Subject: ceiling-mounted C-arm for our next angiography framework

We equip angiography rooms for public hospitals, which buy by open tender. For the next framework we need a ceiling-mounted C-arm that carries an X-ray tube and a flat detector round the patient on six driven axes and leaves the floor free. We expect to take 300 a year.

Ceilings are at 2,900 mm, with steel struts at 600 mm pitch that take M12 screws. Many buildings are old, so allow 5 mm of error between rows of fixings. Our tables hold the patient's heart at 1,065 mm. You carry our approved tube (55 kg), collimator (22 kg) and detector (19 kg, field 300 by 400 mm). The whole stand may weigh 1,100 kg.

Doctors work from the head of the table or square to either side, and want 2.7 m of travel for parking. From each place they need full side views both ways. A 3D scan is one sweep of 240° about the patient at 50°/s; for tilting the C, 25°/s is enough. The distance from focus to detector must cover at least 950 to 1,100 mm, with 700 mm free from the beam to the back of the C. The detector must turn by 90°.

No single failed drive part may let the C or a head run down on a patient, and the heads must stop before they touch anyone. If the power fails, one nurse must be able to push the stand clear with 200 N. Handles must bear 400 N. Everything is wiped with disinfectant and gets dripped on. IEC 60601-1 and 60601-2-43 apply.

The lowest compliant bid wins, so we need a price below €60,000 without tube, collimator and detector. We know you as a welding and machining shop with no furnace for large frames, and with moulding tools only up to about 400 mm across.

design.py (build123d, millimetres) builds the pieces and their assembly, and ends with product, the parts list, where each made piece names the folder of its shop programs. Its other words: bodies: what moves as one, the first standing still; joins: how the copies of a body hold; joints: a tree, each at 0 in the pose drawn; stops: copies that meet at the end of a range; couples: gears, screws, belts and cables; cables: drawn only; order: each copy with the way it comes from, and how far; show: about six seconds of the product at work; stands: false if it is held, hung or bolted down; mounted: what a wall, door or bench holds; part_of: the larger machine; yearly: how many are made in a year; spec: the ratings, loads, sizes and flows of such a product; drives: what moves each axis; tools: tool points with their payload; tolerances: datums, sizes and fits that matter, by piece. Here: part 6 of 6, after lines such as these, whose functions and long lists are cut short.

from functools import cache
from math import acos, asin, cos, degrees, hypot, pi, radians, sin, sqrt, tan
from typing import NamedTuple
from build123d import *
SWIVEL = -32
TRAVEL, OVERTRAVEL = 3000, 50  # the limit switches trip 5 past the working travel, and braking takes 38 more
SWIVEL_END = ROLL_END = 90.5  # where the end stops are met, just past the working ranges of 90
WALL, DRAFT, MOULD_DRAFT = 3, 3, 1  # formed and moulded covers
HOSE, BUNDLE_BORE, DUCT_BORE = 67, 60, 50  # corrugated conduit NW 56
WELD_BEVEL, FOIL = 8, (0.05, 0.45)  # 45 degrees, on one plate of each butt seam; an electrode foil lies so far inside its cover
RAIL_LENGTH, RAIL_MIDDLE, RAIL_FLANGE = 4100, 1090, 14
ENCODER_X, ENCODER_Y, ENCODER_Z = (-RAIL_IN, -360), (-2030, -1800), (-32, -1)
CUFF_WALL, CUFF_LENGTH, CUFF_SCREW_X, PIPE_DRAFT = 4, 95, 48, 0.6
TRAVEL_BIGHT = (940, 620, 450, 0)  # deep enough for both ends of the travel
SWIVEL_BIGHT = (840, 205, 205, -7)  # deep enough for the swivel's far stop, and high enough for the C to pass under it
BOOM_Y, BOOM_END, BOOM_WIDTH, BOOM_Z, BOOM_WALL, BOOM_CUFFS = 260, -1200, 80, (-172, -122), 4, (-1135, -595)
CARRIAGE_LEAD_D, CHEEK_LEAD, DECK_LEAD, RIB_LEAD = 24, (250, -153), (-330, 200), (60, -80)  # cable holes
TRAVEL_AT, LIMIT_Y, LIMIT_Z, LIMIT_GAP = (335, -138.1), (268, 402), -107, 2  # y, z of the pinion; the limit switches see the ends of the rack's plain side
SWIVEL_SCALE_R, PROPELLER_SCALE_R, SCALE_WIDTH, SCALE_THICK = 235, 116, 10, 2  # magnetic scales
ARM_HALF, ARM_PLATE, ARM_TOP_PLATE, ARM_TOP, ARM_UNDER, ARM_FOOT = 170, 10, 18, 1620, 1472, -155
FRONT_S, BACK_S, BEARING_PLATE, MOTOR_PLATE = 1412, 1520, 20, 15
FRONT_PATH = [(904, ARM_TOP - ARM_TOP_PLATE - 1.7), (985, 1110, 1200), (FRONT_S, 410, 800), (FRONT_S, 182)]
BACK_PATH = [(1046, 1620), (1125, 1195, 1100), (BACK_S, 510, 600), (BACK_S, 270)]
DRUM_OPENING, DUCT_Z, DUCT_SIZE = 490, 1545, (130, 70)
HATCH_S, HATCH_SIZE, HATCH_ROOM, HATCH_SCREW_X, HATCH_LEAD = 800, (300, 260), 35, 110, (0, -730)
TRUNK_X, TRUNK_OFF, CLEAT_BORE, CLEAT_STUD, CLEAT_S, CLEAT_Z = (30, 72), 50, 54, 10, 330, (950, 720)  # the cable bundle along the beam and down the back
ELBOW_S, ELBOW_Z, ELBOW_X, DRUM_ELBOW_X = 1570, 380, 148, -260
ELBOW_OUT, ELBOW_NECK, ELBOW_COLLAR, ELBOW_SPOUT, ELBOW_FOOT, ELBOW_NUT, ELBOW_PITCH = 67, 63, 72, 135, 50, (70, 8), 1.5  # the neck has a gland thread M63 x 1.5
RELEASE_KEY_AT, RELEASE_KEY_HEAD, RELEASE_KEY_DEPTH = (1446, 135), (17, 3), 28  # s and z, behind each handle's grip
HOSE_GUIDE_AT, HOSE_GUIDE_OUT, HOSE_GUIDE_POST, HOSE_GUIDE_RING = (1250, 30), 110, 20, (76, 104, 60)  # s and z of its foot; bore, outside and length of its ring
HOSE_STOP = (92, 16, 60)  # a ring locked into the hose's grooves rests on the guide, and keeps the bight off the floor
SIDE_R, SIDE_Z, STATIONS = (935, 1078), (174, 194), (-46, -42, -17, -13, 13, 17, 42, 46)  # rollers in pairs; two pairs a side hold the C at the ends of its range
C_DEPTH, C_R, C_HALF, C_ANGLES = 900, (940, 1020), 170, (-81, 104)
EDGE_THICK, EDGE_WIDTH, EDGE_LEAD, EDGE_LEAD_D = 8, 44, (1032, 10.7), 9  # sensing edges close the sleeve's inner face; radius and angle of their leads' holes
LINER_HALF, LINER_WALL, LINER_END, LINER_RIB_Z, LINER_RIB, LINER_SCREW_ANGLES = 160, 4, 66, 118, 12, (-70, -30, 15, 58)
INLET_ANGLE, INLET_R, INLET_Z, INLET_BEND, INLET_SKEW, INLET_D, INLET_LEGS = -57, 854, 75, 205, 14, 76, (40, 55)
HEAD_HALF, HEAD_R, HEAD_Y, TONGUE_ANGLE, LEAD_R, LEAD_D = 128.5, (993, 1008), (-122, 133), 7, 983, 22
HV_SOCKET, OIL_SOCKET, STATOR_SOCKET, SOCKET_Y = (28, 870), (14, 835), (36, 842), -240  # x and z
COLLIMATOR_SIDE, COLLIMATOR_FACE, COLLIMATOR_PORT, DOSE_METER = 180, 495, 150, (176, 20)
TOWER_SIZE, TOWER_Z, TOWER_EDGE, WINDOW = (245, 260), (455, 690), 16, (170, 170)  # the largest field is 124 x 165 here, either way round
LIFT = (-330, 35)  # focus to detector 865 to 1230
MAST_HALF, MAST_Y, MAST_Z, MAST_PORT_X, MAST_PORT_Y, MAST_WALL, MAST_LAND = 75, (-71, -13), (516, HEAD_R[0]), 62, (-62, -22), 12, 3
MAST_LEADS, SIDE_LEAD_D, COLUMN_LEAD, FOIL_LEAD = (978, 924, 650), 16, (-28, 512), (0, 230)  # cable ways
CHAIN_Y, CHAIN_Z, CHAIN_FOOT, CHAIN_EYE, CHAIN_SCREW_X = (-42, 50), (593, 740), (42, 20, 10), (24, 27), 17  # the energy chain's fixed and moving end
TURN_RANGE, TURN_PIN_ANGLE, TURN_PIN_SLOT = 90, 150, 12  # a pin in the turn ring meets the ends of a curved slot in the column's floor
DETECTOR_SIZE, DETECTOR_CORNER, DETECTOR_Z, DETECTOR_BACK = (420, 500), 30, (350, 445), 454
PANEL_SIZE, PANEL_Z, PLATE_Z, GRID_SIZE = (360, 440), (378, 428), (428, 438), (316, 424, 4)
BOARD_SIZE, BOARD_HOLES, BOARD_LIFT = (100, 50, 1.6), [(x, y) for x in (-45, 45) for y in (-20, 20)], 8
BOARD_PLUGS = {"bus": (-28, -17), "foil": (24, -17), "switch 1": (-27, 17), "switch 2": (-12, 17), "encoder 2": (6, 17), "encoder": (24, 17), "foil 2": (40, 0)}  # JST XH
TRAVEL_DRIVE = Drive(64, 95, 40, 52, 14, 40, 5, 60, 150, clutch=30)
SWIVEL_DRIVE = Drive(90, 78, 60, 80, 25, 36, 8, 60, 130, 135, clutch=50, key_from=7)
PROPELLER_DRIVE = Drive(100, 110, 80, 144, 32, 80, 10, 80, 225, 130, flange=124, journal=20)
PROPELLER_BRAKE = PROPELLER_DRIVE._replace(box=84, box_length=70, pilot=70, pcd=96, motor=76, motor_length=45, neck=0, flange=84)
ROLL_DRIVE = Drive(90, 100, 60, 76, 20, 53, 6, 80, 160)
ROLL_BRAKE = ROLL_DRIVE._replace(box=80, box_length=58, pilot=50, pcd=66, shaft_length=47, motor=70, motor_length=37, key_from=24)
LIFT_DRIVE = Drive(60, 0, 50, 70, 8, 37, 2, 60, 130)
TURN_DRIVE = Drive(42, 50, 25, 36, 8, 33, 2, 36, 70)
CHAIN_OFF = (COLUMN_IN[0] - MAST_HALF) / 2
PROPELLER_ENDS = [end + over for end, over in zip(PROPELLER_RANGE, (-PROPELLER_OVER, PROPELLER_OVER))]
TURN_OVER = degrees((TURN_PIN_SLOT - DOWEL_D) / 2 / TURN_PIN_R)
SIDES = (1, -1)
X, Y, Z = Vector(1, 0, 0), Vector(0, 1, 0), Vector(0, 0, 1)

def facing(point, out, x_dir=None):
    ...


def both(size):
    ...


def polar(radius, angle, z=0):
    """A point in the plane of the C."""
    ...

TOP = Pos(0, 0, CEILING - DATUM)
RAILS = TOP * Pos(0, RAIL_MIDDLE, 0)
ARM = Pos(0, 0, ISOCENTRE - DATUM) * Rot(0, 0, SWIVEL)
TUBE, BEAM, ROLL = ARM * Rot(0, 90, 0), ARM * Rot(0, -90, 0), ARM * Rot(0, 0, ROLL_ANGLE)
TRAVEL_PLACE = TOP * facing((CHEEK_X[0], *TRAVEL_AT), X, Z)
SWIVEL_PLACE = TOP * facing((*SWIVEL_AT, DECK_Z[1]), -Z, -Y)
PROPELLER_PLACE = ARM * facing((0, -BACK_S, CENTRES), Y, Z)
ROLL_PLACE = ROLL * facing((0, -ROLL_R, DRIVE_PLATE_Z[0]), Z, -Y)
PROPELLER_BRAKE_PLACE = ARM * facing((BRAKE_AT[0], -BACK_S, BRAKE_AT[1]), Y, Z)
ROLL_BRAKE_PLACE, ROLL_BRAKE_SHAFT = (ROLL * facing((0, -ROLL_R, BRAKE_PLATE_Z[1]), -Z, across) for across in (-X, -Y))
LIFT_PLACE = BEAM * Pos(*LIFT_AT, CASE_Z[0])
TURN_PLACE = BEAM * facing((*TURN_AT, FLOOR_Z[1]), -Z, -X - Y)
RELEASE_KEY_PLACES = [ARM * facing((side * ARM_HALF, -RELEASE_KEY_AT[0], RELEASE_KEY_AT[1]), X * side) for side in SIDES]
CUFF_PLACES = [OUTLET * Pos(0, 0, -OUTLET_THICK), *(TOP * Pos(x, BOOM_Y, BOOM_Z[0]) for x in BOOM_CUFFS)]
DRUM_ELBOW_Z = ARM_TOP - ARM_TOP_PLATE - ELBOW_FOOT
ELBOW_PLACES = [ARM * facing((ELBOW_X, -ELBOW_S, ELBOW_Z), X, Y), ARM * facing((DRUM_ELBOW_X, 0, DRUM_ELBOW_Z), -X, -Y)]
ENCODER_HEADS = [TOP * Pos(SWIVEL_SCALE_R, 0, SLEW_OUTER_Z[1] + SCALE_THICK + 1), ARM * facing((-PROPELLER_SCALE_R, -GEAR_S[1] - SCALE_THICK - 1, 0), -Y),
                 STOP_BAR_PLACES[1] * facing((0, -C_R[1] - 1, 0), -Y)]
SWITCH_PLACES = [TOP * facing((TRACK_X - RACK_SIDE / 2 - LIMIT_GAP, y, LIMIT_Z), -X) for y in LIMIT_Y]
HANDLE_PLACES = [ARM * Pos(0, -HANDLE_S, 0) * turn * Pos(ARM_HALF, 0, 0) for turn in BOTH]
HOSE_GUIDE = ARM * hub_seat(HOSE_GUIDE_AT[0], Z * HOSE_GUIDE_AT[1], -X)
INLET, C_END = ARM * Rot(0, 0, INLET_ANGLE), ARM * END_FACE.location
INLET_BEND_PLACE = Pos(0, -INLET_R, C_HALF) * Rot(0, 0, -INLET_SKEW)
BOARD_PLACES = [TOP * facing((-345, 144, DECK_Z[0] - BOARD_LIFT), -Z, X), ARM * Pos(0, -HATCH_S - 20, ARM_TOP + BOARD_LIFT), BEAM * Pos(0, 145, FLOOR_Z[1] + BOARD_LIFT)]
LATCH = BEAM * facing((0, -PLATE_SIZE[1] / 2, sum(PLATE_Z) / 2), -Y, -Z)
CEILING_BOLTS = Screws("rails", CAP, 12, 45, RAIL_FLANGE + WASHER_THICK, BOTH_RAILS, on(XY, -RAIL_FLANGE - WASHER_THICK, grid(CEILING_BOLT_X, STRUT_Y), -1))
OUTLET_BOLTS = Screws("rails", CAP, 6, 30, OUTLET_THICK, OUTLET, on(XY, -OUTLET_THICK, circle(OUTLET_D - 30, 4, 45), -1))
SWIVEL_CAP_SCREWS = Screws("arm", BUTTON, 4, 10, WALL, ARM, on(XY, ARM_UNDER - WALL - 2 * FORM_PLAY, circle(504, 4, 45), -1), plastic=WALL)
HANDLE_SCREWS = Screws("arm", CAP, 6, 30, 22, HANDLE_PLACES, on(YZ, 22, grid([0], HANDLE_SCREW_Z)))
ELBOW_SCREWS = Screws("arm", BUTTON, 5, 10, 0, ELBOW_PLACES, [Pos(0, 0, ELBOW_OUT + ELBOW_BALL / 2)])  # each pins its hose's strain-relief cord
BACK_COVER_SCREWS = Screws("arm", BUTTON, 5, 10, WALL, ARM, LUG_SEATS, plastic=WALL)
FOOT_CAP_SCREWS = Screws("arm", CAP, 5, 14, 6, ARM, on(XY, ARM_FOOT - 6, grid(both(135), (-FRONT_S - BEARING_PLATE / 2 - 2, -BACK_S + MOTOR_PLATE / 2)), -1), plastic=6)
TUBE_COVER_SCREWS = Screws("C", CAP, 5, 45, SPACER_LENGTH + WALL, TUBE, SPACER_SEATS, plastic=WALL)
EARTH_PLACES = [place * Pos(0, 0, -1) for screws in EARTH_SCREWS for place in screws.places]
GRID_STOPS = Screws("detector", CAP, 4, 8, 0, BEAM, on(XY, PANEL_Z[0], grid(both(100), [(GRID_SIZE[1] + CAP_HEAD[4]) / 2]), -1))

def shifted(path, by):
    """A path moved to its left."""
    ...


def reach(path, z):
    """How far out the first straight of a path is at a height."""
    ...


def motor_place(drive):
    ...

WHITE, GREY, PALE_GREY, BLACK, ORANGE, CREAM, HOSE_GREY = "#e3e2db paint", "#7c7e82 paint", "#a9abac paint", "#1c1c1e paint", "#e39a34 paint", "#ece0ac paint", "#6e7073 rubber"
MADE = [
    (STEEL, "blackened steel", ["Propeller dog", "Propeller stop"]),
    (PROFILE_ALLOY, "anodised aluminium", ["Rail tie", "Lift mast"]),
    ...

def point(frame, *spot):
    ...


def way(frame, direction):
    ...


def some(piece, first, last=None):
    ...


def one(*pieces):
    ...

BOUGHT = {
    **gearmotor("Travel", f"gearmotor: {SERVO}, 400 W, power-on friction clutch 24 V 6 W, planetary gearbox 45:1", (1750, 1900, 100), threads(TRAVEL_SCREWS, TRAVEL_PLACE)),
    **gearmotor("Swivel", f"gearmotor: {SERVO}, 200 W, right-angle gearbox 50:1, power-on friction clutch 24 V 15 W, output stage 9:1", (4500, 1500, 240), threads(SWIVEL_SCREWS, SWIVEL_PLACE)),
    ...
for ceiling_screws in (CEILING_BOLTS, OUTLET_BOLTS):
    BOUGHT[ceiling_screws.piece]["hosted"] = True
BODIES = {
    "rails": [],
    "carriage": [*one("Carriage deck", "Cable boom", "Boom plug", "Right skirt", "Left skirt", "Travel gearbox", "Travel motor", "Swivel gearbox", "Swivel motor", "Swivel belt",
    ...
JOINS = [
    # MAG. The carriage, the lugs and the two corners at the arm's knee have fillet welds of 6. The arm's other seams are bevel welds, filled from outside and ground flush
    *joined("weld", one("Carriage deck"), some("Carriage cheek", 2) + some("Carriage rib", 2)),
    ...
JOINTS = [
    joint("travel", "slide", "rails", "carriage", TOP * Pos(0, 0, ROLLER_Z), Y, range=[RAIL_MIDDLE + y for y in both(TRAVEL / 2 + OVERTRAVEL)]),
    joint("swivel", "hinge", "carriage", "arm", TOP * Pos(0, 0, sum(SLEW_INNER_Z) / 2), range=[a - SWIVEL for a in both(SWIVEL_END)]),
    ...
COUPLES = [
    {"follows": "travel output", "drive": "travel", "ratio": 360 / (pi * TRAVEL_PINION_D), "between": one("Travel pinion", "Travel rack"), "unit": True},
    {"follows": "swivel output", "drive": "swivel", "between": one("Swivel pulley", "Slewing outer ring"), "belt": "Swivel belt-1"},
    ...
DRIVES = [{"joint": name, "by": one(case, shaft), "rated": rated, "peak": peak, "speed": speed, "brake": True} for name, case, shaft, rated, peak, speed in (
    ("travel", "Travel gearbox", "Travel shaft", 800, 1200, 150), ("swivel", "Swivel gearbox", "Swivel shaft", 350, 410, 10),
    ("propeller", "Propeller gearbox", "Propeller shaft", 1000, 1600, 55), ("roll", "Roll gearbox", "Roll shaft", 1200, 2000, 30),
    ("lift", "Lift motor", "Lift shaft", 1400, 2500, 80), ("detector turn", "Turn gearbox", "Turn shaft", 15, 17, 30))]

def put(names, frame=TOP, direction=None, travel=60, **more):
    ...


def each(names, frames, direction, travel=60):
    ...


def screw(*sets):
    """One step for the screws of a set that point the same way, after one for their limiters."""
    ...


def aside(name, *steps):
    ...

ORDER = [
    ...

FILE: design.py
    put("Scatter grid-1", BEAM, -Y, DETECTOR_SIZE[1]), put(one("Latch stud", "Grid latch"), LATCH, Z),
    *each(some("Cover spacer", 4), TUBE_COVER_SCREWS.places, Z),
    aside("tube cover", put("Collimator cover-1"), put(one("Beam window", "Tube foil"), TUBE, Z, 260), put("Window bezel-1", TUBE, -Z), put("Tube cover-1", TUBE, Z),
          put("Tube cover foil-1", TUBE, Z, 260)),
    put("@tube cover", TUBE, -Z, 500), *screw(TUBE_COVER_SCREWS),
    put("Back cover-1", ARM, -Y, 300), *screw(BACK_COVER_SCREWS), put(one("Foot cap", "Swivel cap"), ARM, -Z),
    *each(some("Handle", 2), HANDLE_PLACES, X), *screw(FOOT_CAP_SCREWS, SWIVEL_CAP_SCREWS, HANDLE_SCREWS, ELBOW_SCREWS),
]


def via(body, frame, *stations):
    """Points of a cable on one body: (place, direction) each."""
    return [[body, point(frame, *spot), way(frame, Vector(direction).normalized())] for spot, direction in stations]


def cable(d, *stretches, finish="black rubber"):
    return {"d": d, "finish": finish, "through": [station for stretch in stretches for station in stretch]}


def bight(start, end, drop, half, rise, skew):
    """A hose hangs from one upright fitting to the next; its foot is half an ellipse, midway between their mouths."""
    (first, a, _), (second, b, _) = start[-1], end[0]
    a, b = (Vector(x, y, -drop) for x, y, _ in (a, b))
    foot = TOP * facing((a + b) / 2, Z, b - a) * Rot(0, 0, skew)
    return start + via(first, foot, ((-half, 0, rise), -Z), ((0, 0, 0), X)) + via(second, foot, ((half, 0, rise), Z)) + end


def at(frame, *spots):
    return [(frame * Pos(*spot)).position for spot in spots]


def laid(body, d, *groups):
    """A cable clipped to one body: straight between corners, and bent round each at over three diameters."""
    corners = [corner for group in groups for corner in group]
    ways = [(b - a).normalized() for a, b in zip(corners, corners[1:])]
    stations = [(corners[0], ways[0])]
    for corner, a, b in zip(corners[1:], ways, ways[1:]):
        tangent = 3.2 * d * tan(radians(a.get_angle(b)) / 2)
        stations += [(corner - a * tangent, a), (corner + b * tangent, b)]
    return via(body, Pos(0, 0, 0), *stations, (corners[-1], ways[-1]))


def lead(body, d, *groups):
    return cable(d, laid(body, d, *groups))


def trunk(body, frame, *groups):
    """The two high-voltage cables, the C's supply bundle and the two oil hoses, side by side."""
    strands = ((HV_D, (11, -11, 0)), (HV_D, (0, 11, -11)), (HV_D, (-11, 0, 11)), (OIL_D, (14, 14, 14)), (OIL_D, (-19, 12, 1)))
    return [lead(body, d, [corner + Vector(way(frame, Vector(shift))) for group in groups for corner in group]) for d, shift in strands]


def earth(lug):
    return at(EARTH_PLACES[lug], (40, 0, 3), (18, 0, 3))


def socket(drive, place, run):
    """The last straight into a motor's socket."""
    return at(place * motor_place(drive), *((drive.motor / 2 + 14 + x, 0, -0.71 * drive.motor_length) for x in (run, 0)))


def clutch_socket(drive, place, run):
    return at(place * motor_place(drive), *((drive.motor / 2 + 14 + x, 0, drive.clutch / 2) for x in (run, 0)))


def plug(board, name, run=17):
    return at(BOARD_PLACES[board], *((*BOARD_PLUGS[name], BOARD_SIZE[2] + 6 + z) for z in (run, 0)))


def tail(sensor):
    return at(sensor, (0, 0, 55), (0, 0, 72))


def along_c(radius, angles, zs, count=8):
    turn = 90 if angles[1] > angles[0] else -90
    spots = [[span[0] + (span[1] - span[0]) * k / count for span in (angles, zs)] for k in range(count + 1)]
    return via("C", ARM, *((polar(radius, a, z), polar(1, a + turn)) for a, z in spots))


def down_inlet(x, y):
    """From the hose's end round the inlet bend, so far off its middle."""
    off = Vector(x, y).rotate(Axis.Z, INLET_SKEW)
    return via("C", INLET * INLET_BEND_PLACE, ((INLET_BEND + 5, off.Y, INLET_BEND - off.X), -X), ((off.X, off.Y, 5), -Z))


def to_tube(d, x, y, zs):
    """Through the inlet and along the duct under the liner."""
    turn = [(x, y - INLET_R, C_HALF), (x, y - INLET_R, INLET_Z + 41), (x, -DUCT_R, INLET_Z - 27 - y), (x, -DUCT_R, zs[0]), (x + 55, 2 - DUCT_R, zs[0])]
    return down_inlet(x, y) + laid("C", d, at(INLET, *turn)) + along_c(DUCT_R, (INLET_ANGLE + 10, LINER_END - 3), zs)


def to_head(u, v):
    """Through the inlet, along the C's cell and out through the head bracket."""
    turn = [(u, 22 + v - INLET_R, C_HALF), (u, 22 + v - INLET_R, INLET_Z - v), (u, -LEAD_R - 4 - u, INLET_Z - v), (-40, -LEAD_R - 4 - u, INLET_Z - v)]
    run = along_c(LEAD_R + 4 + u, (C_ANGLES[0] + 9, C_ANGLES[0] + 6), (-v, -v), 1)
    return down_inlet(u, 22 + v) + laid("C", 6, at(INLET, *turn)) + run + via("C", ARM, (polar(LEAD_R + u, C_ANGLES[0], -v), polar(1, C_ANGLES[0] - 90)))


def down_mast(u, v, y):
    """Down the mast, and out through its side to the energy chain's fixed end."""
    top, low = MAST_LEADS[0] + u, MAST_LEADS[2] + v
    run = [(-v, MAST_Y[0] - 15, top), (-v, y, top), (-v, y, low), (CHAIN_X - v, y, low), (CHAIN_X - v, y, CHAIN_Z[0])]
    return to_head(u, v) + laid("C", 6, at(BEAM, *run))


def from_chain(x, y, *spots):
    """Up from the energy chain's moving end, and along the column's wall under the lift motor."""
    x, y = CHAIN_X + x, CHAIN_Y[1] + y
    return at(BEAM, (x, y, CHAIN_Z[1]), *((*spot, ARCH_Z + 2 * (y - CHAIN_Y[1])) for spot in ((x, y), *spots)))


def coil(radius):
    """Two and a half loose turns in the hub's bell, which wind and unwind with the propeller."""
    spot = lambda k: ((radius * sin(k * pi / 2), COIL_PITCH * k / 4 - COIL_S, -radius * cos(k * pi / 2)), (cos(k * pi / 2), COIL_PITCH / (2 * pi * radius), sin(k * pi / 2)))
    return via("sleeve", ARM, ((radius / 2, -COIL_S - 3.2 * COIL_PITCH, radius / 2), (0, 0.4, 1)), *(spot(k) for k in range(-10, 1)))


def round_turn(body, radius, z, angles):
    """Clipped round the detector's turn ring."""
    turn = 90 if angles[1] > angles[0] else -90
    return via(body, BEAM, *((polar(radius, a, z), polar(1, a + turn)) for a in angles))


def down_arm(x, out):
    """Along the beam, through its two windows and down under the back cover."""
    path = shifted(BACK_PATH, out)
    return at(ARM, (x, -HATCH_S - 60, DRUM_ELBOW_Z), (x, -reach(path, DUCT_Z), DUCT_Z), *((x, -s, z) for s, z, _ in path[1:3]))


def up_leg(side):
    """From a release key up inside the arm's leg, and along the beam to the hatch."""
    path = shifted(FRONT_PATH, RELEASE_KEY_AT[0] - FRONT_S)
    leg = [(side * 110, -s, z) for s, z, *_ in (RELEASE_KEY_AT, path[2])] + [(side * 8 - 45, -s, z) for s, z, *_ in (path[1], (reach(path, DUCT_Z - 20), DUCT_Z - 20))]
    rise = [(side * 6, HATCH_LEAD[1] - 12, z) for z in (DUCT_Z - 20, ARM_TOP + 31)]
    return at(RELEASE_KEY_PLACES[side < 0], (0, 0, -RELEASE_KEY_DEPTH)) + at(ARM, *leg, *rise)


def from_edge(side):
    """From a sensing edge over its cheek and through it, to the T-piece on the roll's read head."""
    (radius, angle), over = EDGE_LEAD, SIDE_Z[1] + 10
    corners = ((SIDE_R[0], angle, over), (radius, angle, over), (radius, angle, 100), (1060, 9, 100), (1105, 9, 100), (1100, 12.3, 90))
    return at(ARM, *(tuple(polar(r, a, side * z)) for r, a, z in corners)) + tail(ENCODER_HEADS[2])[1:]


def from_boom(y, z):
    """Out of the hose, along the boom, through the cheek and up through the deck."""
    cuff, deck, z = (BOOM_CUFFS[0], BOOM_Y + y), (DECK_LEAD[0], DECK_LEAD[1] + y), CHEEK_LEAD[1] + z
    return at(TOP, (*cuff, BOOM_Z[0] + CUFF_END[2]), (*cuff, z), (-395, CHEEK_LEAD[0] + y, z), (*deck, z), (*deck, -67))


def to_board(x, y, name):
    """Down through the deck to the board under it."""
    return at(TOP * Pos(*DECK_LEAD), (x, y, -90), (x, y, -167)) + plug(0, name, 13.4)


# Supplies, each lead with its own fuse in the cabinet, come through the ceiling outlet and the three hoses; there are no slip rings.
#   Tube: two high-voltage cables (125 kV, 1 A pulsed), oil to and from the cabinet's heat exchanger, and a lead for the stator and the thermal switch.
#   Travel, swivel, propeller, roll: one hybrid lead each from its cabinet drive (320 V bus; 8, 5, 20 and 13 A peak; 1.5 mm2), with the 24 V brake pair and the encoder pair.
#   48 V 10 A: the built-in drives of lift (7 A peak) and turn (1.5 A peak), one lead each, with brake, torque-off pair and bus.
#   24 V 6 A, with the bus: detector, collimator (which feeds the dose meter and reads the tube's two foils), track encoder, and the three node boards (0.1 A each).
#   Node boards: carriage (travel limit switches, swivel read head), arm (propeller and roll read heads, the sleeve's sensing edges, release keys), column (foils of the detector and its cone).
#   Each board ends a CAN line of its own from the cabinet, at 250 kbit/s, with 120 ohms at both ends. The read heads are absolute.
#   Foils and sensing edges see a hand at 100 mm; the drives then stop the propeller within 4.5 degrees and the roll within 2.
#   Roll: the C's tape is compared with the motor's encoder; if one belt lets go, the other holds, its stretch doubles, and the axis is stopped.
#   24 V 1.5 A: the safety brakes of propeller (0.85 A) and roll (0.5 A), each with its own output and lead. They drop at every stop, and when read head and motor disagree.
#   The two-channel stop button at the table opens the cabinet's contactors for the drive bus, the 48 V rail and all brake coils. Each brake is tried alone at start-up.
#   24 V 1 A: the clutches of travel (0.25 A) and swivel (0.65 A), one lead each, through a relay that either release key opens. A capacitor holds this rail for a second
#   after the stop button or a power cut, while the brakes stop the stand. Both clutches then fall open, and it is pushed clear by its handles with about 150 and 60 N.
#   Earth: a 6 mm2 lead to a lug on each rail, the carriage, the arm and the C; sleeve and column have the earth cores of their motor leads.
# The hoses are bonded into their cuffs, elbows and inlet. From mouth to mouth the ceiling hose is 2.3 m long, and the swivel hose 1.23 m.
# The last one has a bight under the arm for the propeller, and a loop over the guard for the roll.
# It is 4.4 m long between its fittings, and slides up through the guide as the roll needs; with both axes at their far ends it needs 4.15 m, at bends of 150.
# The points that shape a hanging bight or a coil go with the nearest link
# The lift's three leads run in an energy chain, drawn as one round strand
# The detector's lead hangs free down the axis and is plugged at half turn, 145 degrees a metre either way; the foil's lead rolls in a loop round the turn ring.
# Each lead runs on unbroken inside the hoses, and the C's thin leads share one sheath as far as its inlet; each stretch is listed by itself
HV_D, OIL_D, DUCT_R = 15, 10, (C_DEPTH + LINER_WALL + C_R[0]) / 2
HYBRID_D, HYBRID_RUN = 13, 50  # a servo lead, 4 x 1.5 mm2 with brake and encoder pairs, and the room for its bend at a socket
CHAIN_X, CHAIN_D, ARCH_Z, COIL_S, COIL_PITCH = -MAST_HALF - CHAIN_OFF, 20, 768, 1235, 28
CUFF_END, SPOUT_END = (0, 0, -40), (0, -70, ELBOW_OUT)
CUFF_MOUTH, SPOUT_MOUTH = (0, 0, -CUFF_LENGTH), (0, -ELBOW_SPOUT, ELBOW_OUT)
INLET_MOUTH = INLET * INLET_BEND_PLACE * Pos(INLET_BEND + 5, 0, INLET_BEND)
DRUM_ENTRY = at(ELBOW_PLACES[1], SPOUT_END, (0, 0, ELBOW_OUT))
HOSE_BIGHT = [((-40, -1425, -860), (-0.85, 0.52, 0)), ((-335, -1275, -570), Z), ((-270, -1305, -260), (-0.1, 0, 1))]
HOSE_LOOP = [((-20, -1300, 290), (1, -0.2, 0.35)), ((140, -1325, 330), (1, 0, 0.12)), ((340, -1125, 335), Y), ((140, -925, 315), -X), ((-460, -885, 372), (-1, 0.17, 0.06))]
CABLES = [
    cable(HOSE, bight(via("rails", CUFF_PLACES[0], (CUFF_END, -Z), (CUFF_MOUTH, -Z)),
                      via("carriage", CUFF_PLACES[1], (CUFF_MOUTH, Z), (CUFF_END, Z)), *TRAVEL_BIGHT), finish=HOSE_GREY),
    cable(HOSE, bight(via("carriage", CUFF_PLACES[2], (CUFF_END, -Z), (CUFF_MOUTH, -Z)),
                      via("arm", ELBOW_PLACES[1], (SPOUT_MOUTH, Y), (SPOUT_END, Y)), *SWIVEL_BIGHT), finish=HOSE_GREY),
    cable(HOSE, via("arm", ELBOW_PLACES[0], (SPOUT_END, -Y), ((0, -950, ELBOW_OUT), -Y)), via("arm", ARM, *HOSE_BIGHT[:-1]), via("sleeve", ARM, HOSE_BIGHT[-1]),
          via("sleeve", HOSE_GUIDE, *(((x, 0, HOSE_GUIDE_OUT), X) for x in both(HOSE_GUIDE_RING[2] / 2 + HOSE_STOP[1]))), via("sleeve", ARM, *HOSE_LOOP),
          via("C", INLET_MOUTH, ((55, 0, 0), -X), ((0, 0, 0), -X)), finish=HOSE_GREY),
    lead("rails", 6, at(RAILS * Pos(sum(ENCODER_X) / 2, ENCODER_Y[0]), (0, -21, 0), (0, -21, -22), (0, 0, -22))),
    *(lead("rails", 4, at(EARTH_PLACES[k], (40, 0, -RAIL_FLANGE)), earth(k)) for k in (0, 1)),

    *(lead("carriage", d, at(CUFF_PLACES[1] * Pos(-x, y), CUFF_END, (0, 0, z)), at(CUFF_PLACES[2] * Pos(x, y), (0, 0, z), CUFF_END))
      for d, x, y, z in (*((HV_D, 12, y, 37) for y in (-16, 0, 16)), *((OIL_D, -1, y, 24) for y in (5, 16)))),
    lead("carriage", HYBRID_D, from_boom(7, -4), at(TOP, (RIB_LEAD[0], DECK_LEAD[1], -67), (RIB_LEAD[0], TRAVEL_AT[0], -67)), socket(TRAVEL_DRIVE, TRAVEL_PLACE, HYBRID_RUN)),
    lead("carriage", HYBRID_D, from_boom(-7, -4), at(TOP, (-255, 120, -67)), socket(SWIVEL_DRIVE, SWIVEL_PLACE, HYBRID_RUN)),
    lead("carriage", 4, from_boom(16, -3), at(TOP, (RIB_LEAD[0] + 10, DECK_LEAD[1] + 10, -67), (RIB_LEAD[0] + 10, TRAVEL_AT[0] - 15, -67)), clutch_socket(TRAVEL_DRIVE, TRAVEL_PLACE, 27)),
    lead("carriage", 4, from_boom(-16, 5), at(TOP, (-270, 120, -67)), clutch_socket(SWIVEL_DRIVE, SWIVEL_PLACE, 22)),
    lead("carriage", 5, from_boom(-17, -4)[:3], plug(0, "bus", 16.4)),
    lead("carriage", 4, from_boom(0, 7)[:3], earth(2)),
    lead("carriage", 4, tail(ENCODER_HEADS[0]), to_board(12, -12, "encoder")),
    lead("carriage", 4, tail(SWITCH_PLACES[0]), at(TOP, (-200, 240, -90)), to_board(16, 0, "switch 1")),
    lead("carriage", 4, tail(SWITCH_PLACES[1]), at(TOP, (RIB_LEAD[0], LIMIT_Y[1], -90), (RIB_LEAD[0], 230, -90), (-200, 230, -90)), to_board(15, -6, "switch 2")),

    *trunk("arm", ARM, DRUM_ENTRY, at(ARM, (TRUNK_X[0], 0, DRUM_ELBOW_Z)), down_arm(TRUNK_X[0], TRUNK_OFF)[:2], down_arm(TRUNK_X[1], TRUNK_OFF)[2:],
           at(ELBOW_PLACES[0], (0, 0, TRUNK_X[1] - ELBOW_X), (0, 0, ELBOW_OUT), SPOUT_END)),
    lead("arm", HYBRID_D, DRUM_ENTRY, at(ARM, (-10, 0, DRUM_ELBOW_Z)), down_arm(-10, 55)[:-1], down_arm(-104, 55)[-1:], socket(PROPELLER_DRIVE, PROPELLER_PLACE, HYBRID_RUN)),
    lead("arm", 4, DRUM_ENTRY, at(ARM, (-70, 0, DRUM_ELBOW_Z)), earth(3)),
    lead("arm", 5, DRUM_ENTRY, at(ARM, (-50, 0, DRUM_ELBOW_Z), (*HATCH_LEAD, DRUM_ELBOW_Z), (*HATCH_LEAD, ARM_TOP + 31)), plug(1, "bus", 16.5)),
    cable(HYBRID_D, laid("arm", HYBRID_D, DRUM_ENTRY, at(ARM, (-25, 0, DRUM_ELBOW_Z)), down_arm(-25, 70)[:-1], down_arm(-100, 70)[-1:], at(ARM, (-100, -BACK_S - 70, 0), (0, -BACK_S - 70, 0), (0, -BACK_S - 25, 0))),
          coil(80), laid("sleeve", HYBRID_D, at(ARM, (10, -COIL_S, -80), (70, -COIL_S, -80)), at(ROLL, (-85, -1105, -80), (-85, -1105, -205), (-85, -1170, -261)), socket(ROLL_DRIVE, ROLL_PLACE, 48))),
    lead("arm", 4, tail(ENCODER_HEADS[1]), down_arm(-PROPELLER_SCALE_R, 35)[-1:], down_arm(-40, 35)[-2::-1], at(ARM * Pos(*HATCH_LEAD), (10, 0, DUCT_Z), (10, 0, ARM_TOP + 31)), plug(1, "encoder", 15)),
    cable(4, laid("arm", 4, plug(1, "encoder 2", 15)[::-1], at(ARM * Pos(*HATCH_LEAD), (-10, 0, ARM_TOP + 31), (-10, 0, DUCT_Z)), down_arm(-48, 70)[:-1], down_arm(-110, 70)[-1:],
                  at(ARM, (-110, -BACK_S - 70, -8), (0, -BACK_S - 70, -8), (0, -BACK_S - 30, -8))),
          coil(66), laid("sleeve", 4, at(ARM, (25, -COIL_S, -66), (110, -COIL_S, -66)), tail(ENCODER_HEADS[2])[::-1])),
    cable(4, laid("arm", 4, DRUM_ENTRY, at(ARM, (-35, 0, DRUM_ELBOW_Z)), down_arm(-35, 62)[:-1], down_arm(-92, 70)[-1:], at(ARM, (-92, -BACK_S - 70, 10), (0, -BACK_S - 70, 10), (0, -BACK_S - 30, 10))),
          coil(54), laid("sleeve", 4, at(ARM, (20, -COIL_S, -54), (42, -COIL_S, -54)), at(ROLL, (-70, -1130, 65)), socket(ROLL_BRAKE, ROLL_BRAKE_PLACE, 21))),
    lead("arm", 4, DRUM_ENTRY, at(ARM, (-42, 0, DRUM_ELBOW_Z)), down_arm(-56, 62)[:-1], down_arm(-120, 70)[-1:], at(ARM, (-120, -BACK_S - 70, -40)), socket(PROPELLER_BRAKE, PROPELLER_BRAKE_PLACE, 19)),
    *(lead("arm", 4, up_leg(side), plug(1, name, 15)) for side, name in zip(SIDES, ("switch 2", "switch 1"))),
    *(lead("sleeve", 4, from_edge(side)) for side in SIDES),

    *(cable(HV_D, to_tube(HV_D, 8 * side, 0, (12 * side - 35, 28 * side)), via("C", TUBE, ((-HV_SOCKET[0] * side, SOCKET_Y, HV_SOCKET[1]), Y))) for side in SIDES),
    *(cable(OIL_D, to_tube(OIL_D, 5.5 * side, -12, (6 * side + 6, 6 * side + 50)), via("C", TUBE, ((-OIL_SOCKET[0] * side, SOCKET_Y, OIL_SOCKET[1]), Y))) for side in SIDES),
    cable(6, to_tube(6, 19, 0, (-60, -48)), via("C", TUBE, ((STATOR_SOCKET[0], SOCKET_Y, STATOR_SOCKET[1]), Y))),
    cable(4, to_tube(4, -18, 0, (-80, -70)), laid("C", 4, at(ARM, tuple(polar(DUCT_R, LINER_END + 1, -50))), earth(4))),
    cable(6, to_tube(6, 0, 10, (-70, -60)), laid("C", 6, at(TUBE, (60, -330, 830), (60, -290, 820), (60, -200, 725), (40, -130, 700), (40, -COLLIMATOR_SIDE / 2, 700)))),
    lead("C", 3, at(TUBE, (0, COLLIMATOR_SIDE / 2, 560), (0, 102, 560), (0, 102, 485), (0, DOSE_METER[0] / 2, 485))),
    lead("C", 3, at(TUBE, (0, -COLLIMATOR_SIDE / 2, 560), (0, -106, 560), (0, -106, TOWER_Z[0] + WALL + 14), (0, -115, TOWER_Z[0] + WALL + 10))),
    lead("C", 3, at(TUBE, (0, COLLIMATOR_SIDE / 2, 705), (0, 140, 705), (0, 140, TOWER_Z[1] + WALL + FOIL[1]))),
    cable(6, to_head(3, 3), laid("C", 6, at(BEAM, (-3, MAST_Y[0] - 15, MAST_LEADS[0] + 3), (-3, -34, MAST_LEADS[0] + 3), (3, -40, MAST_LEADS[1]), (3, 5, MAST_LEADS[1]), (89, 5, MAST_LEADS[1])),
                                 socket(LIFT_DRIVE, LIFT_PLACE, 20.5))),
    *(cable(6, down_mast(u, v, CHAIN_Y[0] + y)) for u, v, y in ((3, -3, 3), (-3, 3, 0), (-3, -3, -3))),
    cable(CHAIN_D, *(via(body, BEAM, ((CHAIN_X, y, z - CHAIN_FOOT[1] / 2), Z * side)) for body, y, z, side in zip(("C", "column"), CHAIN_Y, CHAIN_Z, both(1))), finish="black plastic"),
    cable(6, laid("column", 6, from_chain(-3, 0, (-55, 85), (5, 65), (0, 0)), at(BEAM, (0, 0, ARCH_Z - 21))), via("detector", BEAM, ((0, 0, PLATE_Z[1]), -Z))),
    lead("column", 6, from_chain(3, 3, (-55, 85), (12, 68), (27, 27)), socket(TURN_DRIVE, TURN_PLACE, 26)),
    lead("column", 6, from_chain(3, -3, (COLUMN_LEAD[0], 82)), at(BEAM, (COLUMN_LEAD[0], 82, COLUMN_LEAD[1])), plug(2, "bus", 20.4)),
    lead("column", 3, at(BEAM, (40, 162, 521)), plug(2, "foil 2", 13.4)),
    cable(3, laid("detector", 3, at(BEAM, (*FOIL_LEAD, DETECTOR_Z[0] + WALL + 0.5), (*FOIL_LEAD, 446), (0, 175, 446))), round_turn("detector", 135, 446, (205, 240)),
          round_turn("column", 95, 459, (285, 255, 225)), laid("column", 3, at(BEAM, (-70, 115, 459), (-95, 135, 459), (-118, 135, 459), (-118, 135, 505)), plug(2, "foil", 13.4))),
]

PIECES = {**{name: {"folder": name.lower().replace(" ", "_"), "material": material, "finish": finish} for material, finish, names in MADE for name in names}, **BOUGHT}

product = {
    "name": "Ceiling-mounted angiography C-arm",
    "yearly": 300,
    "pieces": PIECES,
    "bodies": BODIES,
    "joins": JOINS,
    "joints": JOINTS,
    "couples": COUPLES,
    "drives": DRIVES,
    "stops": [
        {"joint": "travel", "at": RAIL_MIDDLE + TRAVEL / 2 + OVERTRAVEL, "between": ["Load roller-6", "Buffer-1"]},
        {"joint": "travel", "at": RAIL_MIDDLE - TRAVEL / 2 - OVERTRAVEL, "between": ["Load roller-5", "Buffer-2"]},
        {"joint": "swivel", "at": SWIVEL_END - SWIVEL, "between": ["Swivel stop-3", "Swivel buffer-1"]},
        {"joint": "swivel", "at": -SWIVEL_END - SWIVEL, "between": ["Swivel stop-3", "Swivel buffer-2"]},
        {"joint": "propeller", "at": PROPELLER_ENDS[0], "between": ["Propeller dog-1", "Stop pad-6"]},
        {"joint": "propeller", "at": PROPELLER_ENDS[1], "between": ["Propeller dog-1", "Stop pad-7"]},
        {"joint": "roll", "at": ROLL_END, "between": ["Roll dog-1", "Stop pad-1"]},
        {"joint": "roll", "at": -ROLL_END, "between": ["Roll dog-4", "Stop pad-3"]},
        {"joint": "lift", "at": LIFT[0], "between": ["Nut bracket-1", "Stop pad-5"]},
        {"joint": "lift", "at": LIFT[1], "between": ["Lift column-1", "Lift bumper-1"]},
        {"joint": "detector turn", "at": -TURN_OVER, "between": ["Dowel-17", "Column floor-1"]},
        {"joint": "detector turn", "at": TURN_RANGE + TURN_OVER, "between": ["Dowel-17", "Column floor-1"]},
        {"joint": "grid", "at": 0, "between": ["Scatter grid-1", GRID_STOPS.names[0]]},
    ],
    # The payload is the tube and the detector, which are among the pieces and load the drives as such, so none is added here
    "tools": [{"on": "Detector cap-1", "at": point(BEAM, 0, 0, DETECTOR_Z[0]), "payload_kg": 0}],
    # Cheeks and hub bars are screwed together in a fixture, reamed as one for their dowels, and stay a marked set; so do the runner key and its column
    "tolerances": {"together": [["Upper cheek", "Hub bar"], ["Lower cheek", "Hub bar"], ["Lift column", "Runner key"]]},
    "cables": CABLES,
    "order": ORDER,
    "show": [
        {"move": {"travel": 900, "swivel": -SWIVEL, "propeller": 90}, "seconds": 2},
        {"move": {"lift": -200, "detector turn": 90}, "seconds": 1},
        {"move": {"roll": 40}, "seconds": 1},
        {"move": {"roll": -30}, "seconds": 1},
        {"move": {"roll": 0, "propeller": 150}, "seconds": 1},
        {"move": {"propeller": -20}, "seconds": 2, "steady": True},
        {"move": {"travel": 0, "swivel": 0, "propeller": 0, "lift": 0, "detector turn": 0}, "seconds": 1.5},
    ],
    "stands": False,
    "mounted": [*some("Ceiling rail", 2), "Outlet plate-1", *CEILING_BOLTS.names, *OUTLET_BOLTS.names],
    "part_of": "angiography room with ceiling struts",
    "spec": {"grams": 990000,
             "loads": [{"on": "Handle-1", "newtons": 400, "way": way(ARM, Y), "at": point(HANDLE_PLACES[0], 48, 0, 50)}]},
}
